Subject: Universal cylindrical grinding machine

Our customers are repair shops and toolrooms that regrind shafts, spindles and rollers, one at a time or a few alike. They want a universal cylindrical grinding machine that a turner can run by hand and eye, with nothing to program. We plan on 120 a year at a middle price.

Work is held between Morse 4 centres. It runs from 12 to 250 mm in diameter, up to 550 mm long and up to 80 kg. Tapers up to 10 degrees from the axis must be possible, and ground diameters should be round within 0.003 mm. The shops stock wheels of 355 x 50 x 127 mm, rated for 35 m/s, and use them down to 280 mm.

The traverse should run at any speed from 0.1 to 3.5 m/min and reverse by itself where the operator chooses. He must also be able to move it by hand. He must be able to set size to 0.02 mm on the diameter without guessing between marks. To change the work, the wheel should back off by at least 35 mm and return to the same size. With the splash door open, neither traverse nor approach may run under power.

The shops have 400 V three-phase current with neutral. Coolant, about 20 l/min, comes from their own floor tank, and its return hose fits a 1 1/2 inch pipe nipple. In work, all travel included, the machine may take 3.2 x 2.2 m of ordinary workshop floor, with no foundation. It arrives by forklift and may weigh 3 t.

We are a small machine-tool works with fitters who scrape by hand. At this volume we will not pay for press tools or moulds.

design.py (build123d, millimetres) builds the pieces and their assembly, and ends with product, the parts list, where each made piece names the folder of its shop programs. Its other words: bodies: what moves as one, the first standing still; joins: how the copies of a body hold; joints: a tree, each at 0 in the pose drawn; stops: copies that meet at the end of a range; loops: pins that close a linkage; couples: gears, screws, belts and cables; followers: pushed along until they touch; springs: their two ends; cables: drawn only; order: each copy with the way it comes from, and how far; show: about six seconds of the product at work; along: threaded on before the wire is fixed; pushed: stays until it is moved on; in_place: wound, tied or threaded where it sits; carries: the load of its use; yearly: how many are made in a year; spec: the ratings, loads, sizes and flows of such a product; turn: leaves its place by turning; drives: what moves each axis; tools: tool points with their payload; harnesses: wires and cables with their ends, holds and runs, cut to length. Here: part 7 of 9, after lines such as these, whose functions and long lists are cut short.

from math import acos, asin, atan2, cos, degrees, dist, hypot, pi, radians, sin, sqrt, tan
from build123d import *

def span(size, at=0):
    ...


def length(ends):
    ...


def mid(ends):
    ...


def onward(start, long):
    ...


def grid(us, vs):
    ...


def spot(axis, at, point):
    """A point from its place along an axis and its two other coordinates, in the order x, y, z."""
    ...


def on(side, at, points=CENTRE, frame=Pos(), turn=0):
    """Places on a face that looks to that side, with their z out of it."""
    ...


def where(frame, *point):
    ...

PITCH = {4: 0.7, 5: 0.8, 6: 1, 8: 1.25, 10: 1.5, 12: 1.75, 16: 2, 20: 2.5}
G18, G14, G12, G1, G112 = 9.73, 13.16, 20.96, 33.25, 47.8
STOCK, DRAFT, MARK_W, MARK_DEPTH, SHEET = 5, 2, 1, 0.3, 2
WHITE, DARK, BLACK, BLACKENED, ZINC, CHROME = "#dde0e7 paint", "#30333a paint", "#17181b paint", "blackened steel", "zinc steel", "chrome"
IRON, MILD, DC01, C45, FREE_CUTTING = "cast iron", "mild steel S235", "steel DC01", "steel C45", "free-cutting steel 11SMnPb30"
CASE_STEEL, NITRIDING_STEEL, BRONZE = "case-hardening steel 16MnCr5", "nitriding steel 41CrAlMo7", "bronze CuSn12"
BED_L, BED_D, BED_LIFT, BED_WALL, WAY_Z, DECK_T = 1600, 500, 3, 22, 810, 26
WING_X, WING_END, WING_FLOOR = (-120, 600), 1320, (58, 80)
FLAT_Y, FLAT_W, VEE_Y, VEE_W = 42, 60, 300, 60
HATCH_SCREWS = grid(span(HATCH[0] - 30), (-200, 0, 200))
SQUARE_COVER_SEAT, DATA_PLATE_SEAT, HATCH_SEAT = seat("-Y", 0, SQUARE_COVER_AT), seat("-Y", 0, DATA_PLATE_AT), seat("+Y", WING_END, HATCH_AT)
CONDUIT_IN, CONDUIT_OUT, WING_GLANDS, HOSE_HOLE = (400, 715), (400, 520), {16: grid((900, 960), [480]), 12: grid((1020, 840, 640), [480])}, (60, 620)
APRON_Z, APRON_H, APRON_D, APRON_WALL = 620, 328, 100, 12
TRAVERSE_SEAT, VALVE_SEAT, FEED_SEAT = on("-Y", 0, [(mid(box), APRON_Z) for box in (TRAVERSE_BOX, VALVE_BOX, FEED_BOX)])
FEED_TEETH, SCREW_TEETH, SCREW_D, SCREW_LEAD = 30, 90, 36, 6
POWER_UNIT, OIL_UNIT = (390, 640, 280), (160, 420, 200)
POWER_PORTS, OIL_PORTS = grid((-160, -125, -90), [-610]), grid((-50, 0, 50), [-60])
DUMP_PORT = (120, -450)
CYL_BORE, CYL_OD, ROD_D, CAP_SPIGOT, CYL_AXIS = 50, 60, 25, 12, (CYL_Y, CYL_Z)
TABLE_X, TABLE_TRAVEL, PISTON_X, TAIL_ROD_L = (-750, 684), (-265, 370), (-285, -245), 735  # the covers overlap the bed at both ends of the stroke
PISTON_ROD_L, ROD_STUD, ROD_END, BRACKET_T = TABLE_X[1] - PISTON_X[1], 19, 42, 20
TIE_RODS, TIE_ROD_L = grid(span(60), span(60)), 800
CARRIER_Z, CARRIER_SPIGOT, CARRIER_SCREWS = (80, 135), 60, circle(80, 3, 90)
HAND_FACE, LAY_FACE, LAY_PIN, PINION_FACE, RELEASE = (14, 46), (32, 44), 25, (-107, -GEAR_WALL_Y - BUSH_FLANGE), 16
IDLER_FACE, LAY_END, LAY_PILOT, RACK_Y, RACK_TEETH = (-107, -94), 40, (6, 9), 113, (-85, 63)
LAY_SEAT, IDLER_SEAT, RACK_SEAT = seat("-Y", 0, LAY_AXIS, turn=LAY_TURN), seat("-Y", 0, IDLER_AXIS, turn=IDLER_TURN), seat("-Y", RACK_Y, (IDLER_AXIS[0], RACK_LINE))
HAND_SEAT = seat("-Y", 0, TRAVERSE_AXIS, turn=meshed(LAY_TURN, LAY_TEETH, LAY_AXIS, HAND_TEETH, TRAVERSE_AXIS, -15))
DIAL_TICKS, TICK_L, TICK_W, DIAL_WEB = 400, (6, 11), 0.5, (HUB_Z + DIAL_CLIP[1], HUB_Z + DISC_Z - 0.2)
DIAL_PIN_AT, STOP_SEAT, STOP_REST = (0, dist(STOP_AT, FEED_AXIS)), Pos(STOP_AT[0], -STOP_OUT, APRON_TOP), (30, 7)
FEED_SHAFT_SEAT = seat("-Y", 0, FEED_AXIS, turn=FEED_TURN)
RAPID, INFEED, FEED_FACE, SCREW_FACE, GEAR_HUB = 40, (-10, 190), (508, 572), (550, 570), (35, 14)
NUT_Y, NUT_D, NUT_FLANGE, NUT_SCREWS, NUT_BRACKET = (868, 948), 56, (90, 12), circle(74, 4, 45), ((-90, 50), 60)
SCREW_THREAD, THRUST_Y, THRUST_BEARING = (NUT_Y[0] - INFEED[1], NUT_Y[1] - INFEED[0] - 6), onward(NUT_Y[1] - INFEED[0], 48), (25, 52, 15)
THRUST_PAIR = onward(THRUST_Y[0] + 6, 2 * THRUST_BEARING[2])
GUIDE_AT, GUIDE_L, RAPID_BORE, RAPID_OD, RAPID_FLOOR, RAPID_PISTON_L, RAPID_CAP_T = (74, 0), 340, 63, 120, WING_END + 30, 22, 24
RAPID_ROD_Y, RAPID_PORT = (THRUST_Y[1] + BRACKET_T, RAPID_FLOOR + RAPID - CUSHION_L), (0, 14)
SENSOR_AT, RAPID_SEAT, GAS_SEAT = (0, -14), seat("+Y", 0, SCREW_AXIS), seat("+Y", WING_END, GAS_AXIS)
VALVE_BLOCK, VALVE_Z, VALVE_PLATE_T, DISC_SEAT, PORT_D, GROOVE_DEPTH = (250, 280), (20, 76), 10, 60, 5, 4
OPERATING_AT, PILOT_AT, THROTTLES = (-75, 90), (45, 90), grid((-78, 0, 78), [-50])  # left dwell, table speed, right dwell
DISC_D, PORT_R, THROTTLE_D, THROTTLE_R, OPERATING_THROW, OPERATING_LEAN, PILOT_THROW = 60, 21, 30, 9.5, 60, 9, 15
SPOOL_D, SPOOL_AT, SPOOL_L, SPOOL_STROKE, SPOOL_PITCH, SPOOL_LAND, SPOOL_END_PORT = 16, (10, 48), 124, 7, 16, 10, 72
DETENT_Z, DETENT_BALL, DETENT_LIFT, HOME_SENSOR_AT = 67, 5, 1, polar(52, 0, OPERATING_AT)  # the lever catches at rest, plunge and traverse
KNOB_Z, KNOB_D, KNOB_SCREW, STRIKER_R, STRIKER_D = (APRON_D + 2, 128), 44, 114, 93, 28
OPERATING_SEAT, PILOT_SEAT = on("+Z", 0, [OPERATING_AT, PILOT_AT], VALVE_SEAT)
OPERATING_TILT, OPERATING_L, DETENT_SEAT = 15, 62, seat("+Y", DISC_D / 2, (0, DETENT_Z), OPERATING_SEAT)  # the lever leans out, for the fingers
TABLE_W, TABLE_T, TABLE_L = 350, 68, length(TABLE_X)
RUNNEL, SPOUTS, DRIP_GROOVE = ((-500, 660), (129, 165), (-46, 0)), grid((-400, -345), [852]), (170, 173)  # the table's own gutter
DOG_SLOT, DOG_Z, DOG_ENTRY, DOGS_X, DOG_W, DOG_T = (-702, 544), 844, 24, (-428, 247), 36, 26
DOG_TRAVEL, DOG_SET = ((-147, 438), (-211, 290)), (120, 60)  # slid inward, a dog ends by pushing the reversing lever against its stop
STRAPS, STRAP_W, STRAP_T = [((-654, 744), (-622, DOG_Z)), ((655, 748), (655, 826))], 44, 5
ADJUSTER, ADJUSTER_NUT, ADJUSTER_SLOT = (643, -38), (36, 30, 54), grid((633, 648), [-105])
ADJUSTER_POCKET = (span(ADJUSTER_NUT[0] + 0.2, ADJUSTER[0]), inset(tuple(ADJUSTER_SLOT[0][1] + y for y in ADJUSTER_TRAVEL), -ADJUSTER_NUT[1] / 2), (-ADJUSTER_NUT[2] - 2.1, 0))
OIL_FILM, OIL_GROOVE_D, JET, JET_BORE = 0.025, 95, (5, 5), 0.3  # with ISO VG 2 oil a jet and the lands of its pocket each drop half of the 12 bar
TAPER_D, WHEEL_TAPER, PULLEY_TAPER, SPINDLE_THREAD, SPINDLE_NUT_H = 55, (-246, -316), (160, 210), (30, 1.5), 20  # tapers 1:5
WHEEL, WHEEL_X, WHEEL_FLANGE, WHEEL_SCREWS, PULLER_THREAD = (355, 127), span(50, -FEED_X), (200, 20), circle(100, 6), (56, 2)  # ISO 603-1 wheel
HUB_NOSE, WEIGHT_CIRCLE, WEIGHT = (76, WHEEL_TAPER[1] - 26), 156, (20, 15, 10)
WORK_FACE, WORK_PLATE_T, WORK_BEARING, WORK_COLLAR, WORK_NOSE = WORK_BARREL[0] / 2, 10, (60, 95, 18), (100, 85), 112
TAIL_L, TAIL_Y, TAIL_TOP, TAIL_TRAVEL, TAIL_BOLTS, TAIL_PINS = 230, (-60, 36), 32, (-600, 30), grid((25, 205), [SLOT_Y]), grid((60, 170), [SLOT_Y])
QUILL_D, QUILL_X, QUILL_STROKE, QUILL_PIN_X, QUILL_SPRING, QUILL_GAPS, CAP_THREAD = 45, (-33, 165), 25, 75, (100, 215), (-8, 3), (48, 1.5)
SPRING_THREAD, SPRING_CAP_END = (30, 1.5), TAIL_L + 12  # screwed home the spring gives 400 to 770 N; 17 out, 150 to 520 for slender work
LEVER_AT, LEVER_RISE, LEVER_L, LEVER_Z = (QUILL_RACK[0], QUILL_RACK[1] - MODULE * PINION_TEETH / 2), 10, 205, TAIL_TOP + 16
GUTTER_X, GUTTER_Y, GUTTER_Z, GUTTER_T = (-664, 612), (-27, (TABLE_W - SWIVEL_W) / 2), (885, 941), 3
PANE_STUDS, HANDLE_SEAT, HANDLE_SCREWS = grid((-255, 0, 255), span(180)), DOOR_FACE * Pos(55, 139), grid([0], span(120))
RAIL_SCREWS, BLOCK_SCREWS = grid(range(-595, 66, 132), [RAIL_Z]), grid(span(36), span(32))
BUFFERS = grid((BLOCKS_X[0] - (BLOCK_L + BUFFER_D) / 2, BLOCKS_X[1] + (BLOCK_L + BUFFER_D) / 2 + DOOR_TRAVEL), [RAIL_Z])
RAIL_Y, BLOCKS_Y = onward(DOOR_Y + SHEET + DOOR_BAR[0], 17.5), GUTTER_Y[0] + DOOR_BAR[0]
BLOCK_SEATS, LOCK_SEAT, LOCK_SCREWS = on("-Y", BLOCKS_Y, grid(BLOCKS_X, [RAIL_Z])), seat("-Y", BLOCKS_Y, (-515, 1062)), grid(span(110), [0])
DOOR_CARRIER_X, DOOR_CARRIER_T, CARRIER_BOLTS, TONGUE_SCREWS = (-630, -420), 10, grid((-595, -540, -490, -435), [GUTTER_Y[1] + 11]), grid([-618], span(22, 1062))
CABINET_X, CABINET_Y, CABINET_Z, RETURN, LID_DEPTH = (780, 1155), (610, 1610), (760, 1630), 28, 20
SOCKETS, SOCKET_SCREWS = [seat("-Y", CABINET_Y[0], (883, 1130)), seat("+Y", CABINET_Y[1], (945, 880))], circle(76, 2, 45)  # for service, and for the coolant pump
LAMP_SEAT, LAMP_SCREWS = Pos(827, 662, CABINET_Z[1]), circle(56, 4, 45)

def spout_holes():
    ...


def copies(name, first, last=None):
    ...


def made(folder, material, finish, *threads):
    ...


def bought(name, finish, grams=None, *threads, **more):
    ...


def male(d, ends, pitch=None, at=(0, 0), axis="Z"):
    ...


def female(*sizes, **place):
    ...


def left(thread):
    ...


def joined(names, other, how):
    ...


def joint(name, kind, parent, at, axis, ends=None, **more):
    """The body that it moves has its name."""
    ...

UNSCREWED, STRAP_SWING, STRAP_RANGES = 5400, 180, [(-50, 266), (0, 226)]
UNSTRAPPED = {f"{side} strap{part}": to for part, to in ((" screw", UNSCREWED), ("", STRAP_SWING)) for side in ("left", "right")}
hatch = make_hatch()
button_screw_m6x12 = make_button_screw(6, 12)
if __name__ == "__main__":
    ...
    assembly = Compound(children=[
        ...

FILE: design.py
        HATCH_SEAT * hatch,  # Hatch-1
        *[place * button_screw_m6x12 for place in on("+Z", SHEET, HATCH_SCREWS, HATCH_SEAT)],  # Button screw M6x12
    ])

product = {
    "name": "Universal cylindrical grinding machine",
    "yearly": 120,
    "pieces": {
        "Bed": made("bed", IRON, WHITE, female(50, onward(-BED_L / 2, BED_WALL), 1.5, CONDUIT_IN, "X"), female(50, onward(BED_L / 2, -BED_WALL), 1.5, CONDUIT_OUT, "X"),
            *[female(d, onward(WING_X[1], -BED_WALL), 1.5, at, "X") for d in WING_GLANDS for at in WING_GLANDS[d]]),
        "Levelling pad": made("levelling_pad", C45, BLACKENED),
        "Round cover": made("round_cover", MILD, WHITE),
        "Square cover": made("square_cover", MILD, WHITE),
        "Front plate": made("front_plate", DC01, ZINC),
        "Data plate": made("data_plate", DC01, DARK),
        "Hatch": made("hatch", DC01, WHITE),
        "Hydraulic unit": bought("hydraulic power unit 65 l: pump motor 400 V 0.37 kW, 9 l/min, relief valve 15 bar, filter, gauge", "grey paint", 42000, *[female(G14, onward(POWER_UNIT[2], -12), at=at) for at in POWER_PORTS],
            female(G12, onward(POWER_UNIT[2], -30), at=DUMP_PORT)),
        "Dump valve": bought("solenoid cartridge valve 2/2 G1/2, normally open, 30 l/min, 24 V 14 W, plug M12", "black plastic", 300, male(G12, (-12, 0))),
        "Spindle oil unit": bought("lubrication unit 12 l: pump motor 400 V 0.37 kW, relief valve 12 bar, filter, pressure switch, six way oil meters", "grey paint", 17000, *[female(G14, onward(OIL_UNIT[2], -12), at=at) for at in OIL_PORTS]),
        "Straight fitting": bought("straight hose fitting R1/4", ZINC, 35, male(G14, (-8, 2))),
        "Elbow fitting": bought("elbow hose fitting R1/4", ZINC, 55, male(G14, (-8, 2))),
        "Drain nipple": bought("hose nipple R1 1/2", ZINC, 260, male(G112, (-9, 2))),
        "Table spout": bought("pipe nipple R1", ZINC, 110, male(G1, (-9, 2))),
        "Thin nut M20": bought("ISO4035 M20", BLACKENED),
        "Hex screw M20x80": bought("ISO4017 M20x80", BLACKENED),
        "Hex screw M8x20": bought("ISO4017 M8x20", ZINC),
        "Button screw M6x12": bought("ISO7380 M6x12", ZINC),
        "Button screw M6x16": bought("ISO7380 M6x16", ZINC),
        "Button screw M4x10": bought("ISO7380 M4x10", ZINC),
        "Cylinder tube": made("cylinder_tube", MILD, BLACKENED),

        "Cylinder cap": made("cylinder_cap", IRON, "cast iron"),
        "Piston": made("piston", IRON, "cast iron", female(16, (0, length(PISTON_X)))),
        "Tail rod": made("tail_rod", C45, CHROME, male(16, (-ROD_STUD, -3))),
        "Piston rod": made("piston_rod", C45, CHROME, male(16, (-ROD_STUD, -3)), male(16, (PISTON_ROD_L + BRACKET_T - 2, PISTON_ROD_L + ROD_END))),
        "Tie rod": bought("threaded rod DIN 976 M8 x 800, 8.8", ZINC, 250, male(8, (0, TIE_ROD_L))),
        "O-ring 45x2.5": bought("ORING 45x2.5", "black rubber", material="rubber NBR"),
        "O-ring 25x2.5": bought("ORING 25x2.5", "black rubber", material="rubber NBR"),
        "Nut M8": bought("ISO4032 M8", ZINC),
        "Cap screw M8x25": bought("ISO4762 M8x25", ZINC),
        "Traverse housing": made("traverse_housing", IRON, WHITE),
        "Feed housing": made("feed_housing", IRON, WHITE),
        "Traverse carrier": made("traverse_carrier", IRON, CHROME),
        "Feed carrier": made("feed_carrier", IRON, BLACKENED),
        "Traverse shaft": made("traverse_shaft", C45, "steel"),
        "Traverse wheel": made("traverse_wheel", IRON, BLACK),
        "Wheel rim": made("wheel_rim", MILD, CHROME),
        "Wheel cap": made("wheel_cap", FREE_CUTTING, CHROME, male(8, (-13, -2))),
        "Lay shaft": made("lay_shaft", C45, "steel"),
        "Lay gear": made("lay_gear", C45, "steel"),
        "Idler": made("idler", C45, "steel"),
        "Idler stud": made("idler_stud", BRONZE, "bronze"),
        "Rack": made("rack", C45, "steel"),
        "Flanged bush": bought("flanged bush ISO 2795 20 x 26 x 25, oil-filled bronze", "bronze", 50, material="bronze"),
        "Wheel handle": bought("revolving handle DIN 98 M10", "black plastic", 90, male(10, (-13, 0))),
        "Return spring": bought("compression spring 2 x 44 x 60, 5 coils, 0.7 N/mm", "steel", material="spring steel"),
        "Release cylinder": bought("single-acting hydraulic cylinder, bore 12, stroke 16, M16 stud", BLACKENED, 260, male(16, (APRON_D - APRON_WALL, APRON_D - 1))),
        "Release plunger": bought("single-acting hydraulic cylinder, bore 12, stroke 16, M16 stud", "steel", 35),
        "Dowel 5x35": bought("ISO2338 5x35", "steel"),
        "Cap screw M6x20": bought("ISO4762 M6x20", ZINC),
        "Grease plug": bought("screw plug M16 with collar 30", BLACKENED, 70, male(16, (-10, 0))),
        "Dowel 6x30": bought("ISO2338 6x30", "steel"),
        "Cap screw M8x100": bought("ISO4762 M8x100", ZINC),
        "Key 16x28": bought("parallel key DIN 6885 A 5 x 5 x 28", "steel"),
        "Feed shaft": made("feed_shaft", C45, "steel"),
        "Feed wheel": made("feed_wheel", IRON, BLACK),
        "Dial": made("dial", MILD, CHROME),
        "Stop shaft": made("stop_shaft", FREE_CUTTING, CHROME),
        "Feed pinion": made("feed_pinion", C45, "steel"),
        "Screw gear": made("screw_gear", C45, "steel"),
        "Feed screw": made("feed_screw", NITRIDING_STEEL, "steel", left(male(SCREW_D, SCREW_THREAD, SCREW_LEAD)), male(25, onward(THRUST_PAIR[1], 9), 1.5)),
        "Stop collar": made("stop_collar", FREE_CUTTING, BLACKENED),
        "Feed nut": made("feed_nut", BRONZE, "bronze", left(female(SCREW_D, NUT_Y, SCREW_LEAD))),
        "Nut bracket": made("nut_bracket", IRON, "cast iron"),
        "Thrust housing": made("thrust_housing", C45, "steel"),
        "Thrust spacer": made("thrust_spacer", FREE_CUTTING, "steel"),
        "Thrust plate": made("thrust_plate", MILD, BLACKENED, female(16, onward(THRUST_Y[1], BRACKET_T)), female(12, onward(THRUST_Y[1], BRACKET_T), at=GUIDE_AT)),
        "Guide rod": made("guide_rod", C45, "steel", male(12, (-ROD_STUD, -3))),
        "Rapid rod": made("rapid_rod", C45, CHROME, male(16, onward(RAPID_ROD_Y[0] - 3, 3 - ROD_STUD)), male(16, onward(RAPID_ROD_Y[1] + 3, ROD_STUD - 3))),
        "Rapid piston": made("rapid_piston", IRON, "cast iron", female(16, (0, RAPID_PISTON_L))),
        "Rapid cylinder": made("rapid_cylinder", IRON, WHITE),
        "Rapid cap": made("rapid_cap", IRON, WHITE, female(12, (0, RAPID_CAP_T), 1, SENSOR_AT), female(G14, (0, RAPID_CAP_T), at=RAPID_PORT)),
        "Wheel slide": made("wheel_slide", IRON, WHITE),
        "Pivot pin": made("pivot_pin", C45, "steel"),
        "Slide cover": made("slide_cover", DC01, WHITE),
        "Bellows frame": made("bellows_frame", DC01, BLACK),
        "Dial knob": bought("thumb knob 46, M8 x 35", "black plastic", 45, male(8, (0, 35))),
        "Dial clip": bought("circlip DIN 471 60 x 2", BLACKENED),
        "Thrust nut": bought("lock nut KMK5, M25 x 1.5, with a screw that clamps its insert on the thread", "steel", 25, female(25, (0, 7), 1.5)),
        "Thrust inner ring": bought("angular contact ball bearing 7205, 25 x 52 x 15", "steel", 65),
        "Thrust outer ring": bought("angular contact ball bearing 7205, 25 x 52 x 15", "steel", 65),
        "Rapid sensor": bought("inductive sensor M12 x 1, pressure-proof, 24 V, plug M12", "steel", 50, male(12, (1 - CAP_SPIGOT - RAPID_CAP_T, 0), 1)),
        "Rapid throttle": bought("elbow needle throttle valve R1/4, 0-10 l/min, with lock nut", ZINC, 80, male(G14, (-8, 2))),
        "Gas spring": bought("gas traction spring 600 N, stroke 250, with flange", "black paint", 450),
        "Gas spring rod": bought("gas traction spring 600 N, stroke 250, with flange", "chrome", 140, male(8, (0, 10))),
        "Bellows": bought("pleated way cover of coated fabric, 275 open, 30 shut", "black rubber", 300, material="rubber NBR"),
        "Dowel 6x20": bought("ISO2338 6x20", "steel"),
        "O-ring 11x2.5": bought("ORING 11x2.5", "black rubber", material="rubber NBR"),
        "Dowel 8x80": bought("ISO2338 8x80", "steel"),
        "Dowel 8x50": bought("ISO2338 8x50", "steel"),
        "Cap screw M6x25": bought("ISO4762 M6x25", ZINC),
        "Set screw M6x10": bought("ISO4026 M6x10", BLACKENED),
        "Cap screw M6x30": bought("ISO4762 M6x30", ZINC),
        "O-ring 58x2.5": bought("ORING 58x2.5", "black rubber", material="rubber NBR"),
        "Cap screw M10x140": bought("ISO4762 M10x140", ZINC),
        "Cap screw M6x16": bought("ISO4762 M6x16", ZINC),
        "Cap screw M10x45": bought("ISO4762 M10x45", ZINC),
        "Port plate": made("port_plate", MILD, BLACKENED),
        "Valve block": made("valve_block", IRON, "cast iron"),
        "Valve plate": made("valve_plate", MILD, BLACKENED, female(8, (0, VALVE_PLATE_T), 1, HOME_SENSOR_AT)),
        "Operating disc": made("operating_disc", CASE_STEEL, "steel"),
        "Pilot disc": made("pilot_disc", CASE_STEEL, "steel"),
        "Throttle disc": made("throttle_disc", CASE_STEEL, "steel"),
        "Reversing spool": made("reversing_spool", CASE_STEEL, "steel"),
        "Spool plug": made("spool_plug", FREE_CUTTING, BLACKENED, male(G12, (-13, -3))),
        "Valve cover": made("valve_cover", DC01, WHITE),
        "Valve knob": made("valve_knob", FREE_CUTTING, CHROME),
        "Operating hub": made("operating_hub", FREE_CUTTING, CHROME),
        "Valve facia": made("valve_facia", DC01, WHITE),
        "Check valve": bought("screw-in check valve G1/8, 10 l/min", "steel", 5, male(G18, (-7, 0))),
        "Detent": bought("ball spring plunger M8, 60 N, closed body with thread seal", BLACKENED, 5, male(8, (0.5, 19.5))),
        "Detent ball": bought("ball spring plunger M8, 60 N, closed body with thread seal", "steel", 0.5),
        "Home sensor": bought("inductive sensor M8 x 1, 24 V, with lead", "steel", 10, male(8, (-30, 0), 1)),
        "O-ring 65x2.5": bought("ORING 65x2.5", "black rubber", material="rubber NBR"),
        "O-ring 35x2.5": bought("ORING 35x2.5", "black rubber", material="rubber NBR"),
        "Dowel 5x70": bought("ISO2338 5x70", "steel"),
        "Operating lever": made("operating_lever", FREE_CUTTING, CHROME, male(8, (-16, -2)), male(8, (64, 76))),
        "Operating grip": bought("tapered lever knob 28 x 50, M8", "black plastic", 22, female(8, (0, 16))),
        "Reversing lever": made("reversing_lever", MILD, WHITE),
        "Striker": made("striker", C45, WHITE, male(10, onward(KNOB_Z[0] + 8, 16))),
        "Cap screw M6x80": bought("ISO4762 M6x80", ZINC),
        "Dowel 5x50": bought("ISO2338 5x50", "steel"),
        "Pillar M4x12": bought("hexagon spacer M4 x 12, male and female", ZINC, None, male(4, (-6, 0)), female(4, (4, 12))),
        "Button screw M4x8": bought("ISO7380 M4x8", ZINC),
        "Set screw M8x12": bought("ISO4026 M8x12", BLACKENED),
        "Nut M10": bought("ISO4032 M10", ZINC),
        "Dowel 5x40": bought("ISO2338 5x40", "steel"),
        "Dog screw": bought("socket head screw M10 x 65, 12.9, threaded to the head", ZINC, 48, male(10, (-65, -2))),
        "Table": made("table", IRON, "cast iron", *[female(G1, (RUNNEL[1][1], TABLE_W / 2), at=at, axis="Y") for at in spout_holes()]),
        "Swivel table": made("swivel_table", IRON, "cast iron"),
        "Toe clamp": made("toe_clamp", C45, BLACKENED),
        "Swivel nut": made("swivel_nut", BRONZE, "bronze", female(16, span(ADJUSTER_NUT[1]), at=(0, ADJUSTER[1]), axis="Y")),
        "Swivel screw": made("swivel_screw", C45, "steel", male(16, (2 - ADJUSTER_POCKET[1][1] - TABLE_W / 2, -30))),
        "Swivel flange": made("swivel_flange", MILD, ZINC),
        "Swivel knob": made("swivel_knob", FREE_CUTTING, CHROME),
        "Rod bracket": made("rod_bracket", MILD, BLACKENED),
        "Left way cover": made("left_way_cover", DC01, WHITE),
        "Right way cover": made("right_way_cover", DC01, WHITE),
        "Cover bar": made("cover_bar", FREE_CUTTING, BLACKENED, male(12, (-20, -2))),
        "Dog": made("dog", C45, "steel"),
        "Left strap": made("left_strap", MILD, BLACK),
        "Right strap": made("right_strap", MILD, "steel"),
        "Gauge post": made("gauge_post", MILD, "steel"),
        "Gauge arm": made("gauge_arm", MILD, BLACKENED),
        "Gauge holder": made("gauge_holder", MILD, ZINC),
        "Dog lever": bought("adjustable clamp lever 65, M8 x 41", "black paint", 70, male(8, (-41, 0))),
        "Gauge lever": bought("adjustable clamp lever 65, M8 x 20", "black paint", 60, male(8, (-20, 0))),
        "Cap screw M6x60": bought("ISO4762 M6x60", ZINC),
        "Dowel 16x30": bought("ISO2338 16x30", "steel"),
        "Set screw M6x20": bought("ISO4026 M6x20", BLACKENED),
        "Cap screw M10x35": bought("ISO4762 M10x35", ZINC),
        "Washer M16": bought("ISO7089 M16", ZINC),
        "Nut M16": bought("ISO4032 M16", ZINC),
        "Tee nut 10": bought("T-slot nut DIN 508 M8 x 10", BLACKENED, None, female(8, (-6, 6))),
        "Washer M8": bought("ISO7089 M8", ZINC),
        "Button screw M8x20": bought("ISO7380 M8x20", ZINC),
        "Button screw M8x16": bought("ISO7380 M8x16", ZINC),
        "Hex screw M12x55": bought("ISO4017 M12x55", ZINC),
        "Cap screw M8x60": bought("ISO4762 M8x60", ZINC),
        "Wheelhead": made("wheelhead", IRON, WHITE),
        "Spindle bearing": made("spindle_bearing", BRONZE, "bronze"),
        "Oil jet": bought("orifice screw M5 x 5, bore 0.3, with thread locking coat", "brass", 0.6, male(JET[0], (-JET[1], 0)), material="brass"),
        "Wheel end cap": made("wheel_end_cap", IRON, BLACKENED),
        "Pulley end cap": made("pulley_end_cap", IRON, BLACKENED),
        "Thrust ring": made("thrust_ring", BRONZE, "bronze"),
        "Wheel spindle": made("wheel_spindle", NITRIDING_STEEL, "steel", left(male(SPINDLE_THREAD[0], onward(WHEEL_TAPER[1] - 3, -21), SPINDLE_THREAD[1])), male(SPINDLE_THREAD[0], onward(PULLEY_TAPER[1] + 3, 21), SPINDLE_THREAD[1])),
        "Wheel nut": made("wheel_nut", C45, BLACKENED, left(female(SPINDLE_THREAD[0], (0, SPINDLE_NUT_H), SPINDLE_THREAD[1]))),
        "Pulley nut": made("pulley_nut", C45, BLACKENED, female(SPINDLE_THREAD[0], (0, SPINDLE_NUT_H), SPINDLE_THREAD[1])),
        "Wheel hub": made("wheel_hub", C45, BLACKENED, female(PULLER_THREAD[0], onward(HUB_NOSE[1], 18), PULLER_THREAD[1])),
        "Wheel flange": made("wheel_flange", C45, BLACKENED),
        "Balance weight": made("balance_weight", FREE_CUTTING, "steel"),
        "Spindle pulley": made("spindle_pulley", IRON, BLACKENED),
        "Motor pulley": made("motor_pulley", IRON, BLACKENED),
        "Motor base": made("motor_base", MILD, WHITE),
        "Motor shutter": made("motor_shutter", DC01, WHITE),
        "Guard back": made("guard_back", MILD, WHITE),
        "Guard cover": made("guard_cover", MILD, WHITE),
        "Guard rim": made("guard_rim", MILD, WHITE),
        "Guard boss": made("guard_boss", MILD, WHITE),
        "Belt guard back": made("belt_guard_back", DC01, WHITE),
        "Belt guard side": made("belt_guard_side", DC01, WHITE),
        "Belt guard band": made("belt_guard_band", DC01, WHITE),
        "Splash screen": made("splash_screen", DC01, BLACK),
        "Belt guard stay": made("belt_guard_stay", FREE_CUTTING, BLACKENED, male(8, (-10, -1.5))),
        "Lip seal": bought("shaft seal DIN 3760 60 x 80 x 8", "black rubber", 30, material="rubber NBR"),
        "Grinding wheel": bought("grinding wheel 355 x 50 x 127, WA 60 K V, 35 m/s", "#c9c2b8 stone", 9500),
        "Vee belt": bought("wedge belt SPZ 1024", "black rubber", 70, material="rubber NBR"),
        "Wheel motor": bought("three-phase motor IEC 112M B3, 400 V, 3.75 kW, 1440 rpm", "#59626c paint", 38000),
        "Wheel motor shaft": bought("three-phase motor IEC 112M B3, 400 V, 3.75 kW, 1440 rpm", "steel", 1850),
        "Coolant cock": bought("coolant cock G1/2 with jointed hose and flat nozzle", "black plastic", 260, male(G12, (-14, 0))),
        "Cock nut": bought("lock nut G1/2", ZINC, 15, female(G12, (0, 5))),
        "Button screw M8x60": bought("ISO7380 M8x60", ZINC),
        "Button screw M8x50": bought("ISO7380 M8x50", ZINC),
        "Hex screw M16x50": bought("ISO4017 M16x50", ZINC),
        "Hex screw M10x30": bought("ISO4017 M10x30", ZINC),
        "Key 28x45": bought("parallel key DIN 6885 A 8 x 7 x 45", "steel"),
        "Washer M12": bought("ISO7089 M12", ZINC),
        "Hex screw M12x35": bought("ISO4017 M12x35", ZINC),
        "Cap screw M8x30": bought("ISO4762 M8x30", ZINC),
        "Cap screw M8x20": bought("ISO4762 M8x20", ZINC),
        "Workhead base": made("workhead_base", IRON, "cast iron"),
        "Workhead": made("workhead", IRON, WHITE),
        "Work spindle": made("work_spindle", CASE_STEEL, "steel", male(WORK_BEARING[0], onward(-WORK_FACE, -14), 2)),
        "Work front plate": made("work_front_plate", MILD, WHITE),
        "Work back plate": made("work_back_plate", MILD, WHITE),
        "Driver guard": made("driver_guard", DC01, DARK),
        "Driver inner ring": bought("deep groove ball bearing 61810 2RS, 50 x 65 x 7", "steel", 25),
        "Driver outer ring": bought("deep groove ball bearing 61810 2RS, 50 x 65 x 7", "steel", 27),
        "Driver clip": bought("circlip DIN 471 50 x 2", BLACKENED),
        "Pillar M6x30": bought("hexagon spacer M6 x 30, male and female", ZINC, None, male(6, (-9, 0)), female(6, (18, 30))),
        "Button screw M6x10": bought("ISO7380 M6x10", ZINC),
        "Cap screw M8x35": bought("ISO4762 M8x35", BLACKENED),
        "Work spacer": made("work_spacer", MILD, "steel"),
        "Driver plate": made("driver_plate", MILD, BLACKENED),
        "Servo plate": made("servo_plate", MILD, WHITE),
        "Work pulley": made("work_pulley", C45, BLACKENED),
        "Servo pulley": made("servo_pulley", C45, BLACKENED),
        "Cover stay": made("cover_stay", FREE_CUTTING, BLACKENED, male(8, (-10, -1.5))),
        "Work cover side": made("work_cover_side", DC01, WHITE),
        "Work cover band": made("work_cover_band", DC01, WHITE),
        "Work cover back": made("work_cover_back", DC01, WHITE),
        "Splash wing": made("splash_wing", DC01, "#9a9ea8 paint"),
        "Tailstock": made("tailstock", IRON, WHITE, female(CAP_THREAD[0], onward(TAIL_L, -30), CAP_THREAD[1], axis="X")),
        "Quill": made("quill", CASE_STEEL, "steel"),
        "Spring cap": made("spring_cap", FREE_CUTTING, BLACKENED, male(CAP_THREAD[0], (TAIL_L - 28, TAIL_L - 3), CAP_THREAD[1]),
            female(SPRING_THREAD[0], (QUILL_SPRING[1] - 2, SPRING_CAP_END), SPRING_THREAD[1])),
        "Spring screw": made("spring_screw", FREE_CUTTING, BLACKENED, male(SPRING_THREAD[0], (QUILL_SPRING[1], SPRING_CAP_END - 3), SPRING_THREAD[1])),
        "Quill pinion": made("quill_pinion", C45, "steel"),
        "Quill hub": made("quill_hub", FREE_CUTTING, CHROME),
        "Quill lever": made("quill_lever", FREE_CUTTING, CHROME, male(10, (-14, -2)), male(10, onward(LEVER_L + 2, 12))),
        "Tailstock plate": made("tailstock_plate", MILD, BLACK),
        "Quill hood": made("quill_hood", DC01, DARK),
        "Hood post": made("hood_post", FREE_CUTTING, BLACKENED, male(8, (-14, -2))),
        "Work inner ring": bought("angular contact ball bearing 7012 2RS P4, 60 x 95 x 18", "steel", 210),
        "Work outer ring": bought("angular contact ball bearing 7012 2RS P4, 60 x 95 x 18", "steel", 210),
        "Work nut": bought("lock nut KM12, M60 x 2, with locking insert", "steel", 170, female(60, (0, 11), 2)),
        "Dead centre": bought("dead centre DIN 806 MT4, carbide tip", "steel", 700),
        "Ribbed belt": bought("ribbed belt 6PJ 559", "black rubber", 30, material="rubber NBR"),
        "Servo motor": bought("servo motor 130 frame, 400 V, 0.85 kW, 5.4 N m, with encoder", "black paint", 6300),
        "Servo shaft": bought("servo motor 130 frame, 400 V, 0.85 kW, 5.4 N m, with encoder", "steel", 650),
        "Quill spring": bought("compression spring 4 x 25 x 142, 19 coils, ground ends, 14.8 N/mm", "steel", material="spring steel"),
        "Quill grip": bought("tapered lever knob 26 x 70, M10", "black plastic", 28, female(10, (0, 16))),
        "Oil cup": bought("oil cup DIN 3410 M8", ZINC, 30, male(8, (-11, 0))),
        "Diamond": bought("dressing diamond 1 carat, M10 holder", "steel", 25, male(10, (-14, 0))),
        "Tee nut 14": bought("T-slot nut DIN 508 M12 x 14", BLACKENED, None, female(12, (-8, 8))),
        "Dowel 14x24": bought("ISO2338 14x24", "steel"),
        "Dowel 8x24": bought("ISO2338 8x24", "steel"),
        "Cap screw M8x12": bought("ISO4762 M8x12", ZINC),
        "Hex screw M12x60": bought("ISO4017 M12x60", ZINC),
        "Cable clip": bought("P-clip DIN 3016 for cable 6", ZINC, 4),
        "Button screw M5x8": bought("ISO7380 M5x8", ZINC),
        "Key 22x40": bought("parallel key DIN 6885 A 6 x 6 x 40", "steel"),
        "Set screw M6x8": bought("ISO4026 M6x8", BLACKENED),
        "Cap screw M10x80": bought("ISO4762 M10x80", ZINC),
        "Dowel 6x12": bought("ISO2338 6x12", "steel"),
        "Gutter": made("gutter", DC01, WHITE),
        "Gutter end": made("gutter_end", DC01, WHITE),
        "Panel bracket": made("panel_bracket", DC01, WHITE),
        "Splash panel": made("splash_panel", DC01, WHITE),
        "Door carrier": made("door_carrier", MILD, WHITE),
        "Door": made("door", DC01, WHITE),
        "Door bar": made("door_bar", MILD, WHITE),
        "Door rib": made("door_rib", MILD, WHITE),
        "Tongue pad": made("tongue_pad", MILD, ZINC),
        "Rear guard": made("rear_guard", DC01, WHITE),
        "Conduit bracket": made("conduit_bracket", DC01, WHITE),
        "Window pane": made("window_pane", "PC", "clear"),
        "Window surround": bought("rubber window profile 22 x 9, by the metre", "black rubber", 300, material="rubber NBR"),
        "Bow handle": bought("bow handle, 120 centres, M6", "black plastic", 70, *[female(6, (0, 14), at=at) for at in HANDLE_SCREWS]),
        "Door rail": bought("profile rail guide size 20, stainless, tapped rail and two sealed blocks", "steel", 1650, *[female(6, RAIL_Y, at=at, axis="Y") for at in RAIL_SCREWS + BUFFERS]),
        "Rail block": bought("profile rail guide size 20, stainless, tapped rail and two sealed blocks", "steel", 300, *[female(5, (-GUTTER_T, 6), at=at) for at in BLOCK_SCREWS]),
        "Buffer": bought("rubber buffer 15 x 10, M6", "black rubber", 8, male(6, (-8, 0))),
        "Door lock": bought("guard locking switch IP67, two channels, 24 V to release, plug M12", "#b02020 plastic", 400, *[female(5, (-GUTTER_T, 8), at=at) for at in LOCK_SCREWS]),
        "Lock tongue": bought("actuator of the guard locking switch", "steel", 50, *[female(6, (14, 30), at=where(LOCK_SEAT.inverse(), x, 0, z)[:2]) for x, z in TONGUE_SCREWS]),
        "Gland M50": bought("conduit fitting M50 x 1.5 for conduit 45", "black plastic", 80, male(50, (-9, 0), 1.5)),
        "Gland nut M50": bought("lock nut M50 x 1.5", ZINC, 23, female(50, (0, 5), 1.5)),
        "Gland M25": bought("cable gland M25 x 1.5, 9 to 17", "black plastic", 30, male(25, (-9, 0), 1.5)),
        "Gland nut M25": bought("lock nut M25 x 1.5", ZINC, 10, female(25, (0, 5), 1.5)),
        "Gland M16": bought("cable gland M16 x 1.5, 4.5 to 10", "black plastic", 12, male(16, (-9, 0), 1.5)),
        "Gland nut M16": bought("lock nut M16 x 1.5", ZINC, 6, female(16, (0, 5), 1.5)),
        "Gland M12": bought("cable gland M12 x 1.5, 3 to 6.5", "black plastic", 4, male(12, (-9, 0), 1.5)),
        "Gland nut M12": bought("lock nut M12 x 1.5", ZINC, 4, female(12, (0, 5), 1.5)),
        "Hex screw M8x16": bought("ISO4017 M8x16", ZINC),
        "Button screw M6x35": bought("ISO7380 M6x35", ZINC),
        "Cap screw M5x16": bought("ISO4762 M5x16", BLACKENED),
        "Cap screw M5x12": bought("ISO4762 M5x12", ZINC),
        "Weld stud M5x16": bought("weld stud M5x16, flange 6.5", "steel", None, male(5, (0.8, 16)), material=MILD),
        "Washer M5": bought("ISO7089 M5", ZINC),
        "Nut M5": bought("ISO4032 M5", ZINC),
        "Nut M6": bought("ISO4032 M6", ZINC),
        "Beam plate": made("beam_plate", MILD, WHITE),
        "Cabinet beam": made("cabinet_beam", MILD, WHITE),
        "Post arm": made("post_arm", MILD, WHITE),
        "Post foot": made("post_foot", MILD, WHITE),
        "Post flange": made("post_flange", MILD, WHITE),
        "Beam sleeve": made("beam_sleeve", MILD, WHITE),
        "Pendant post": made("pendant_post", MILD, WHITE),
        "Post socket": made("post_socket", MILD, WHITE),
        "Cabinet shell": made("cabinet_shell", DC01, WHITE),
        "Cabinet door": made("cabinet_door", DC01, WHITE),
        "Pendant back": made("pendant_back", DC01, WHITE),
        "Cabinet floor": made("cabinet_floor", DC01, WHITE),
        "Cabinet roof": made("cabinet_roof", DC01, WHITE),
        "Tray": made("tray", DC01, WHITE),
        "Pendant body": made("pendant_body", DC01, WHITE),
        "Pendant side": made("pendant_side", DC01, WHITE),
        "Pendant hood": made("pendant_hood", DC01, WHITE),
        "Button plate": made("button_plate", DC01, WHITE),
        "Gear plate": made("gear_plate", DC01, ZINC),
        "Pendant gasket": made("pendant_gasket", "rubber NBR", "black rubber"),
        "Hub puller": made("hub_puller", C45, "steel", male(PULLER_THREAD[0], (0, 18), PULLER_THREAD[1])),
        "Door seal": bought("hollow sponge rubber door seal 18 x 27, squeezed to 20, by the metre", "black rubber", 350, material="rubber NBR"),
        "Hinge knuckle": bought("weld-on hinge knuckle 14 x 40, bore 8 H7", WHITE, 55, material=MILD),
        "Hinge socket": bought("weld-on hinge knuckle 14 x 40, bore 8.1", WHITE, 55, material=MILD),
        "Latch": bought("quarter-turn lock with friction spring, double bit, IP65", CHROME, 50, male(22, (-LID_DEPTH, 0), 1.5)),
        "Latch cam": bought("quarter-turn lock with friction spring, double bit, IP65", ZINC, 40),
        "Latch nut": bought("lock nut M22 x 1.5", ZINC, 10, female(22, (0, 5), 1.5)),
        "Hat rail": bought("DIN rail 35 x 7.5 x 640", ZINC, 210),
        "Duct": bought("slotted wiring duct 60 x 80 x 640", "grey plastic", 380),
        "Isolator": bought("main switch 4-pole 400 V 25 A with door coupling shaft, DIN rail clip", "grey plastic", 420),
        "Isolator handle": bought("door-coupling padlockable handle of the main switch", "#c0281e plastic", 110, *[female(4, (0, 9), at=at) for at in grid(span(48), [0])]),
        "Master contactor": bought("400 V 25 A contactor with 24 V coil, NO and NC mirror contacts, DIN rail clip", "grey plastic", 450),
        "Wheel starter": bought("starter 400 V: motor breaker 6.3-10 A and contactor with 24 V coil, NO and NC mirror contacts, DIN rail clip", "grey plastic", 900),
        "Pump starter": bought("starter 400 V: motor breaker 0.4-1.6 A and contactor with 24 V coil, NO and NC mirror contacts, DIN rail clip", "grey plastic", 850),
        "Drive starter": bought("starter 400 V: breaker C6 and contactor with 24 V coil, NO and NC mirror contacts, DIN rail clip", "grey plastic", 850),
        "Terminals": bought("32 two-tier terminals 2.5 mm2, two with 24 V fuses of 3 A and 4 A, DIN rail clip", "grey plastic", 400),
        "Socket breaker": bought("residual current breaker 230 V B10 30 mA, DIN rail clip", "grey plastic", 220),
        "Supply breaker": bought("circuit breaker 2-pole 230 V C4, DIN rail clip", "grey plastic", 220),
        "Lamp supply": bought("power supply 230 V to 24 V 3.2 A, limits its current, DIN rail clip", "grey plastic", 350),
        "Control supply": bought("power supply 230 V to 24 V 5 A, limits its current, DIN rail clip", "grey plastic", 500),
        "Stop relay": bought("two-channel safety relay 24 V with feedback loop, DIN rail clip", "grey plastic", 200),
        "Guard relay": bought("configurable two-channel safety relay 24 V, outputs 2 A, with start interlock and off-delay to 300 s, DIN rail clip", "grey plastic", 220),
        "Earth bar": bought("earth bar with 16 clamps", "brass", 450),
        "Servo drive": bought("servo drive 400 V 3.5 A with safe torque off and analogue speed input", "black plastic", 1700),
        "Service socket": bought("panel socket 230 V 16 A with flap", "#c9ccd2 plastic", 130, *[female(4, (0, 9), at=at) for at in SOCKET_SCREWS]),
        "Coolant socket": bought("panel socket 400 V 16 A 3P+E with flap", "#c9ccd2 plastic", 130, *[female(4, (0, 9), at=at) for at in SOCKET_SCREWS]),
        "Clinch nut": bought("CLINCH M4", ZINC),
        "Button nut": bought("ring nut M30 x 1.5", ZINC, 8, female(30, (0, 5), 1.5)),
        "Reset button": bought("lit push button 30 mm, 24 V 1 NO", CHROME, 70, male(30, (-14, 0), 1.5)),
        "Reset button cap": bought("lit push button 30 mm, 24 V 1 NO", "#5a3a44 plastic", 10),
        "Speed knob": bought("potentiometer 10 kOhm with 30 mm knob", CHROME, 70, male(30, (-14, 0), 1.5)),
        "Speed knob cap": bought("potentiometer 10 kOhm with 30 mm knob", "#17181b plastic", 10),
        "Work selector": bought("selector switch 30 mm, jog - off - auto", CHROME, 70, male(30, (-14, 0), 1.5)),
        "Work selector cap": bought("selector switch 30 mm, jog - off - auto", "#17181b plastic", 10),
        "Stop button": bought("emergency stop 30 mm, 24 V 2 NC", CHROME, 70, male(30, (-14, 0), 1.5)),
        "Stop button cap": bought("emergency stop 30 mm, 24 V 2 NC", "#d8342a plastic", 10),
        "Blue button": bought("lit push button 30 mm blue, 24 V 1 NO", CHROME, 70, male(30, (-14, 0), 1.5)),
        "Blue button cap": bought("lit push button 30 mm blue, 24 V 1 NO", "#4f7fb8 plastic", 10),
        "Red button": bought("push button 30 mm red, 24 V 1 NC", CHROME, 70, male(30, (-14, 0), 1.5)),
        "Red button cap": bought("push button 30 mm red, 24 V 1 NC", "#cf5a70 plastic", 10),
        "Lamp foot": bought("machine lamp 24 V 70 W, jointed arm with friction torque hinges", BLACK, 450, *[female(6, (0, 12), at=at) for at in LAMP_SCREWS]),
        "Lamp arm": bought("machine lamp 24 V 70 W, jointed arm with friction torque hinges", BLACK, 350),
        "Lamp forearm": bought("machine lamp 24 V 70 W, jointed arm with friction torque hinges", CHROME, 250),
        "Lamp head": bought("machine lamp 24 V 70 W, jointed arm with friction torque hinges", "#b9bcc4 paint", 600),
        "Lamp knob": bought("machine lamp 24 V 70 W, jointed arm with friction torque hinges", CHROME, 30),
        "Hex screw M12x30": bought("ISO4017 M12x30", ZINC),
        "Lock washer": bought("serrated lock washer DIN 6798 A 6.4, for the earth lug", ZINC, 1, material=MILD),
        "Weld stud M8x35": bought("weld stud M8x35, flange 20", "steel", None, male(8, (0.8, 35)), material=MILD),
        "Weld stud M6x16": bought("weld stud M6x16, flange 16", "steel", None, male(6, (0.8, 16)), material=MILD),
        "Hex screw M8x100": bought("ISO4017 M8x100", ZINC),
        "Hex screw M6x12": bought("ISO4017 M6x12", ZINC),
    },
    "bodies": {
        "frame": ["Bed-1"],
        "table": [
            *copies("Button screw M6x16", 5, 9), "Piston-1", "Tail rod-1", "Piston rod-1", "O-ring 45x2.5-1", "Rack-1", "Pivot pin-2", "Cap screw M6x16-3",
            "Table-1", *copies("Table spout", 1, 2), *copies("Toe clamp", 1, 2), "Swivel flange-1", "Rod bracket-1", "Left way cover-1",
            "Right way cover-1", *copies("Cover bar", 1, 4), "Gauge post-1", "Gauge arm-1", "Gauge holder-1", "Gauge lever-1",
            *copies("Cap screw M6x60", 1, 6), *copies("Cap screw M10x35", 1, 4), "Washer M16-1", "Nut M16-1", "Tee nut 10-3", *copies("Hex screw M12x55", 1, 2),
            "Cap screw M8x60-1", "Rear guard-1", "Conduit bracket-1", "Gland M50-1", "Gland nut M50-1", *copies("Hex screw M8x16", 10, 11), *copies("Nut M6", 5, 6),],
        "left dog": ["Dog-1", "Dog lever-1", "Dog screw-1", "Nut M10-2", "Tee nut 10-1"],
        "right dog": ["Dog-2", "Dog lever-2", "Dog screw-2", "Nut M10-3", "Tee nut 10-2"],
        "lay shaft": ["Lay shaft-1", "Lay gear-1", "Dowel 5x35-1"],
        "idler": ["Idler-1"],
        "traverse wheel": ["Traverse shaft-1", "Traverse wheel-1", "Wheel rim-1", "Wheel cap-1", "Wheel handle-1", "Key 16x28-1"],
        "release": ["Release plunger-1"],
        "dead stop": ["Stop shaft-1", "O-ring 11x2.5-1", "Dowel 8x80-1", "Dowel 8x50-1"],
        "feed wheel": [
            "Wheel rim-2", "Wheel cap-2", "Wheel handle-2", "Dowel 5x35-2", "Key 16x28-2", "Feed shaft-1", "Feed wheel-1", "Feed pinion-1", "Dial knob-1", "Dial clip-1",],
        "dial": ["Dial-1", "Dowel 8x50-2"],
        "feed screw": ["Dowel 5x35-3", "Screw gear-1", "Feed screw-1", "Stop collar-1", "Thrust nut-1", *copies("Thrust inner ring", 1, 2), "Set screw M6x10-1"],
        "infeed": [
            *copies("Button screw M6x12", 5, 8), "Feed nut-1", "Nut bracket-1", "Wheel slide-1", "Pivot pin-1", "Slide cover-1", "Gas spring rod-1",
            *copies("Cap screw M6x25", 1, 4), *copies("Cap screw M10x45", 1, 4), *copies("Washer M16", 2, 3), *copies("Hex screw M16x50", 1, 2),],
        "rapid": [
            "Thrust housing-1", "Thrust spacer-1", "Thrust plate-1", "Guide rod-1", "Rapid rod-1", "Rapid piston-1", *copies("Thrust outer ring", 1, 2),
            *copies("Cap screw M6x30", 1, 4), "O-ring 58x2.5-1",],
        "reversing spool": ["Reversing spool-1"],
        "operating lever": ["O-ring 11x2.5-2", "Operating disc-1", "Operating hub-1", "Dowel 5x40-1", "Operating lever-1", "Operating grip-1", "Dowel 5x70-1"],
        "detent": ["Detent ball-1"],
        "reversing lever": ["O-ring 11x2.5-3", "Pilot disc-1", "Reversing lever-1", "Striker-1", "Dowel 5x50-1", "Nut M10-1", "Dowel 5x40-2"],
        "left dwell": ["O-ring 11x2.5-4", "Throttle disc-1", "Valve knob-1", "Set screw M8x12-1"],
        "table speed": ["O-ring 11x2.5-5", "Throttle disc-2", "Valve knob-2", "Set screw M8x12-2"],
        "right dwell": ["O-ring 11x2.5-6", "Throttle disc-3", "Valve knob-3", "Set screw M8x12-3"],
        "swivel nut": ["Swivel nut-1", "Dowel 16x30-1"],
        "swivel screw": ["Swivel screw-1", "Swivel knob-1", "Set screw M6x20-1"],
        "left strap": ["Left strap-1"],
        "left strap screw": ["Button screw M8x16-1"],
        "right strap": ["Right strap-1"],
        "right strap screw": ["Button screw M8x16-2"],
        "swivel table": [
            *copies("Button screw M6x12", 19, 22), *copies("Nut M8", 9, 12), "Pivot pin-3", "Swivel table-1", *copies("Toe clamp", 3, 4), *copies("Hex screw M12x55", 3, 4),
            *copies("Washer M12", 5, 6), "Workhead base-1", "Splash wing-1", *copies("Tee nut 14", 1, 2), *copies("Dowel 14x24", 1, 2), "Dowel 8x24-1",
            *copies("Cap screw M8x12", 1, 2), *copies("Hex screw M12x60", 1, 2), "Cable clip-1", "Button screw M5x8-1", "Gutter-1", *copies("Panel bracket", 1, 4),
            "Splash panel-1", "Door carrier-1", *copies("Rail block", 1, 2), "Door lock-1", *copies("Hex screw M8x16", 1, 9), *copies("Cap screw M8x25", 5, 8),
            *copies("Cap screw M5x16", 1, 10), *copies("Nut M6", 1, 4), *copies("Gutter end", 1, 2),],
        "wheelhead": [
            "Straight fitting-16", *copies("Elbow fitting", 3, 4), *copies("Button screw M8x16", 3, 4), "Wheelhead-1", *copies("Spindle bearing", 1, 2), "Wheel end cap-1",
            "Pulley end cap-1", "Thrust ring-1", "Motor base-1", "Guard back-1", "Guard cover-1", "Guard rim-1", *copies("Guard boss", 1, 3), "Belt guard back-1",
            "Belt guard side-1", "Belt guard band-1", *copies("Belt guard stay", 1, 2), *copies("Lip seal", 1, 2), *copies("Vee belt", 1, 3), "Wheel motor-1", "Coolant cock-1",
            "Motor shutter-1", *copies("Hex screw M6x12", 1, 2), *copies("Oil jet", 1, 10),
            "Cock nut-1", *copies("Button screw M8x60", 1, 4), *copies("Button screw M8x50", 1, 4), *copies("Hex screw M10x30", 1, 4), *copies("Washer M12", 1, 4),
            *copies("Hex screw M12x35", 1, 4), *copies("Cap screw M8x20", 1, 3),],
        "wheel": [
            *copies("Set screw M6x10", 2, 4), "Wheel spindle-1", "Wheel nut-1", "Pulley nut-1", "Wheel hub-1", "Wheel flange-1", *copies("Balance weight", 1, 3),
            "Spindle pulley-1", "Grinding wheel-1", *copies("Cap screw M8x30", 1, 6),],
        "wheel motor": ["Set screw M8x12-4", "Motor pulley-1", "Wheel motor shaft-1", "Key 28x45-1"],
        "workhead": [
            *copies("Button screw M8x20", 3, 6), *copies("Button screw M8x16", 9, 10), *copies("Cap screw M8x20", 4, 15), "Workhead-1", "Work front plate-1", "Work back plate-1",
            "Servo plate-1", "Driver guard-1", *copies("Pillar M6x30", 1, 2), *copies("Button screw M6x10", 1, 2), *copies("Cover stay", 1, 2), "Work cover side-1", "Work cover band-1",
            "Work cover back-1", *copies("Work outer ring", 1, 2), "Ribbed belt-1", "Servo motor-1",],
        "spindle lock": ["Cap screw M8x35-1"],
        "work spindle": ["Work spindle-1", "Work spacer-1", *copies("Work inner ring", 1, 2), "Work nut-1", *copies("Driver inner ring", 1, 2), "Driver clip-1", "Dead centre-1"],
        "work": [
            *copies("Cap screw M6x16", 4, 6), "Nut M10-4", "Driver plate-1", "Work pulley-1", *copies("Driver outer ring", 1, 2), "Cap screw M10x80-1",],
        "work motor": ["Servo pulley-1", "Servo shaft-1", "Key 22x40-1", "Set screw M6x8-1"],
        "tailstock": [
            *copies("Button screw M6x12", 11, 16), *copies("Washer M12", 7, 8), "Tailstock-1", "Spring cap-1", "Spring screw-1", "Tailstock plate-1", "Quill hood-1", "Hood post-1",
            "Quill spring-1", "Oil cup-1", "Diamond-1", *copies("Tee nut 14", 3, 4), *copies("Dowel 14x24", 3, 4), *copies("Hex screw M12x60", 3, 4), "Dowel 6x12-1",],
        "quill": ["Quill-1", "Dead centre-2"],
        "quill lever": ["Dowel 5x40-3", "Quill pinion-1", "Quill hub-1", "Quill lever-1", "Quill grip-1"],
        "door": [
            "Door bar-1", *copies("Door rib", 1, 2), "Tongue pad-1", *copies("Button screw M6x35", 1, 8),
            *copies("Button screw M6x12", 17, 18), "Door-1", "Window pane-1", "Window surround-1", "Bow handle-1", "Door rail-1", *copies("Buffer", 1, 2), "Lock tongue-1",
            *copies("Weld stud M5x16", 1, 6), *copies("Washer M5", 1, 6), *copies("Nut M5", 1, 6),],
        "lamp arm": ["Lamp arm-1", *copies("Lamp knob", 1, 2)],
        "lamp forearm": ["Lamp forearm-1"],
        "lamp head": ["Lamp head-1"],
        "cabinet door": [
            *copies("Button screw M4x10", 15, 16), "Nut M6-12", "Cabinet door-1", "Door seal-1", *copies("Hinge socket", 1, 2), *copies("Latch", 1, 2), *copies("Latch nut", 1, 2),
            "Isolator handle-1", "Lock washer-4", "Weld stud M6x16-4",],
        "lower latch": ["Latch cam-1"],
        "upper latch": ["Latch cam-2"],
    },
    "joins": [
        ["Flanged bush-1", "Bed-1", "press"], ["Flanged bush-2", "Bed-1", "press"], ["Idler stud-1", "Bed-1", "press"], ["Dowel 5x35-1", "Lay gear-1", "press"],
        ["Flanged bush-3", "Traverse carrier-1", "press"], ["Flanged bush-4", "Traverse carrier-1", "press"], *joined(copies("Dowel 6x30", 1, 2), "Bed-1", "press"),
        ["Wheel rim-1", "Traverse wheel-1", "press"], *joined(copies("Flanged bush", 5, 6), "Bed-1", "press"), ["Flanged bush-7", "Feed carrier-1", "press"],
        ["Flanged bush-8", "Feed carrier-1", "press"], ["Dowel 6x20-1", "Feed housing-1", "press"], ["Dowel 8x80-1", "Stop shaft-1", "press"],
        ["Dowel 8x50-1", "Stop shaft-1", "press"], *joined(copies("Dowel 6x30", 3, 4), "Bed-1", "press"), ["Dowel 5x35-2", "Feed pinion-1", "press"],
        ["Wheel rim-2", "Feed wheel-1", "press"], ["Dowel 8x50-2", "Dial-1", "press"], ["Dial clip-1", "Feed wheel-1", "snap"], ["Dowel 5x35-3", "Screw gear-1", "press"],
        ["Pivot pin-1", "Wheel slide-1", "press"], ["Dowel 5x70-1", "Operating disc-1", "press"], ["Dowel 5x50-1", "Pilot disc-1", "press"],
        *joined(copies("Dowel 6x20", 2, 5), "Valve plate-1", "press"), ["Dowel 5x40-2", "Reversing lever-1", "press"], ["Pivot pin-2", "Table-1", "press"],
        ["Dowel 16x30-1", "Swivel nut-1", "press"], ["Lip seal-1", "Wheel end cap-1", "press"], ["Lip seal-2", "Pulley end cap-1", "press"],
        ["Dog lever-1", "Dog-1", "clamp"], ["Dog lever-2", "Dog-2", "clamp"],
        ["Thrust ring-1", "Pulley end cap-1", "press"], ["Guard rim-1", "Guard back-1", "weld"], *joined(copies("Guard boss", 1, 3), "Guard back-1", "weld"),
        ["Belt guard band-1", "Belt guard side-1", "weld"], *joined(copies("Dowel 14x24", 1, 2), "Workhead base-1", "press"), ["Pivot pin-3", "Workhead base-1", "press"],

        ["Dowel 8x24-1", "Workhead base-1", "press"], ["Driver clip-1", "Work spindle-1", "snap"], ["Dowel 5x40-1", "Operating hub-1", "press"],
        *joined(copies("Gutter end", 1, 2), "Gutter-1", "weld"), *joined(copies("Door rib", 1, 2), "Door-1", "weld"), *joined(copies("Door rib", 1, 2), "Door bar-1", "weld"),
        ["Work cover band-1", "Work cover side-1", "weld"], ["Work cover back-1", "Work cover side-1", "weld"], ["Work cover back-1", "Work cover band-1", "weld"],
        ["Dead centre-1", "Work spindle-1", "press"], *joined(copies("Dowel 14x24", 3, 4), "Tailstock-1", "press"), ["Dowel 6x12-1", "Tailstock-1", "press"],
        ["Dead centre-2", "Quill-1", "press"], ["Dowel 5x40-3", "Quill hub-1", "press"], *joined(copies("Weld stud M5x16", 1, 6), "Door-1", "weld"),
        ["Window surround-1", "Door-1", "glue"], ["Cabinet beam-1", "Beam plate-1", "weld"], ["Post arm-1", "Cabinet beam-1", "weld"],
        *joined(copies("Beam sleeve", 1, 2), "Cabinet beam-1", "weld"), ["Post foot-1", "Post arm-1", "weld"], ["Pendant post-1", "Post foot-1", "weld"],
        ["Cabinet beam-2", "Beam plate-2", "weld"], *joined(copies("Beam sleeve", 3, 4), "Cabinet beam-2", "weld"), ["Cabinet floor-1", "Cabinet shell-1", "weld"],
        ["Cabinet roof-1", "Cabinet shell-1", "weld"], *joined(copies("Hinge knuckle", 1, 2), "Cabinet shell-1", "weld"),
        *joined(copies("Weld stud M8x35", 1, 4), "Cabinet shell-1", "weld"), ["Weld stud M6x16-1", "Cabinet shell-1", "weld"],
        ["Weld stud M6x16-2", "Cabinet shell-1", "weld"], ["Isolator-1", "Hat rail-1", "clamp"], ["Master contactor-1", "Hat rail-1", "clamp"],
        ["Wheel starter-1", "Hat rail-1", "clamp"], *joined(copies("Pump starter", 1, 3), "Hat rail-1", "clamp"), ["Drive starter-1", "Hat rail-1", "clamp"],
        ["Terminals-1", "Hat rail-1", "clamp"], ["Socket breaker-1", "Hat rail-2", "clamp"], ["Supply breaker-1", "Hat rail-2", "clamp"],
        ["Lamp supply-1", "Hat rail-2", "clamp"], ["Control supply-1", "Hat rail-2", "clamp"], ["Stop relay-1", "Hat rail-2", "clamp"],
        ["Guard relay-1", "Hat rail-2", "clamp"], ["Hub puller-1", "Tray-1", "rests"], *joined(copies("Clinch nut", 1, 6), "Pendant body-1", "press"),
        ["Pendant back-1", "Pendant body-1", "weld"], ["Weld stud M6x16-3", "Pendant back-1", "weld"], ["Pendant side-1", "Pendant body-1", "weld"],
        ["Pendant side-1", "Pendant back-1", "weld"], ["Pendant side-2", "Pendant body-1", "weld"], ["Pendant side-2", "Pendant back-1", "weld"],
        ["Pendant hood-1", "Pendant side-1", "weld"], ["Pendant hood-1", "Pendant side-2", "weld"], ["Post socket-1", "Post flange-1", "weld"],
        *joined(copies("Hinge socket", 1, 2), "Cabinet door-1", "weld"), ["Weld stud M6x16-4", "Cabinet door-1", "weld"], ["Door seal-1", "Cabinet door-1", "glue"],
        ["Dowel 8x80-2", "Hinge knuckle-1", "press"], ["Dowel 8x80-3", "Hinge knuckle-2", "press"],
    ],
    "joints": [
        joint("table", "slide", "frame", (0, VEE_Y, WAY_Z), "+X", TABLE_TRAVEL, after=UNSTRAPPED | {"right dog": DOG_SET[1]}),
        *[joint(name, "slide", "table", (x, 0, DOG_Z), "+X", ends, holds_by=[f"Tee nut 10-{k}", "Table-1"])
          for k, name, x, ends in zip((1, 2), ("left dog", "right dog"), DOGS_X, DOG_TRAVEL)],
        joint("idler", "hinge", "frame", where(IDLER_SEAT, 0, 0, mid(IDLER_FACE)), "-Y"),
        joint("release", "slide", "frame", where(LAY_SEAT, 0, 0, LAY_END + 20), "+Y", (0, RELEASE)),
        joint("lay shaft", "hinge", "release", where(LAY_SEAT, 0, 0, LAY_END), "-Y"),
        joint("traverse wheel", "hinge", "frame", where(HAND_SEAT, 0, 0, CARRIER_Z[1]), "-Y"),
        joint("rapid", "slide", "frame", where(RAPID_SEAT, 0, 0, WING_END), "-Y", (0, RAPID)),
        joint("infeed", "slide", "rapid", where(RAPID_SEAT, 0, 0, mid(NUT_Y)), "-Y", INFEED),
        joint("feed screw", "hinge", "rapid", where(RAPID_SEAT, 0, 0, mid(THRUST_PAIR)), "-Y"),
        joint("feed wheel", "hinge", "frame", where(FEED_SHAFT_SEAT, 0, 0, CARRIER_Z[1]), "-Y"),
        joint("dial", "hinge", "feed wheel", where(FEED_SHAFT_SEAT, 0, 0, mid(DIAL_WEB)), "-Y", holds_by=["Dial knob-1", "Dial-1"]),
        joint("dead stop", "hinge", "frame", where(STOP_SEAT, 0, 0, 0), "-Z", (0, 90), holds_by=["O-ring 11x2.5-1", "Feed housing-1"]),
        joint("operating lever", "hinge", "frame", where(OPERATING_SEAT, 0, 0, VALVE_Z[1]), "-Y", (0, OPERATING_THROW), holds_by=["Detent ball-1", "Operating disc-1"]),
        joint("detent", "slide", "frame", where(DETENT_SEAT, 0, 0, 2), "+Z", (0, 1.5 * DETENT_LIFT)),
        joint("reversing lever", "hinge", "frame", where(PILOT_SEAT, 0, 0, VALVE_Z[1]), "-Y", span(2 * PILOT_THROW), holds_by=["O-ring 11x2.5-3", "Valve plate-1"]),
        joint("left dwell", "hinge", "frame", where(VALVE_SEAT * Pos(THROTTLES[0]), 0, 0, VALVE_Z[1]), "-Y", holds_by=["O-ring 11x2.5-4", "Valve plate-1"]),
        joint("table speed", "hinge", "frame", where(VALVE_SEAT * Pos(THROTTLES[1]), 0, 0, VALVE_Z[1]), "-Y", holds_by=["O-ring 11x2.5-5", "Valve plate-1"]),
        joint("right dwell", "hinge", "frame", where(VALVE_SEAT * Pos(THROTTLES[2]), 0, 0, VALVE_Z[1]), "-Y", holds_by=["O-ring 11x2.5-6", "Valve plate-1"]),
        joint("reversing spool", "slide", "frame", where(VALVE_SEAT, 0, *SPOOL_AT), "+X", span(2 * SPOOL_STROKE), holds_by="load"),
        joint("left strap screw", "screw", "table", spot("Y", 0, STRAPS[0][1]), "-Y", (0, UNSCREWED), pitch=PITCH[8], comes_out=True),
        joint("left strap", "hinge", "frame", spot("Y", 0, STRAPS[0][0]), "-Y", STRAP_RANGES[0], after={"left strap screw": UNSCREWED}, holds_by=["Washer M8-1", "Left strap-1"]),
        joint("right strap screw", "screw", "table", spot("Y", 0, STRAPS[1][1]), "-Y", (0, UNSCREWED), pitch=PITCH[8], comes_out=True),
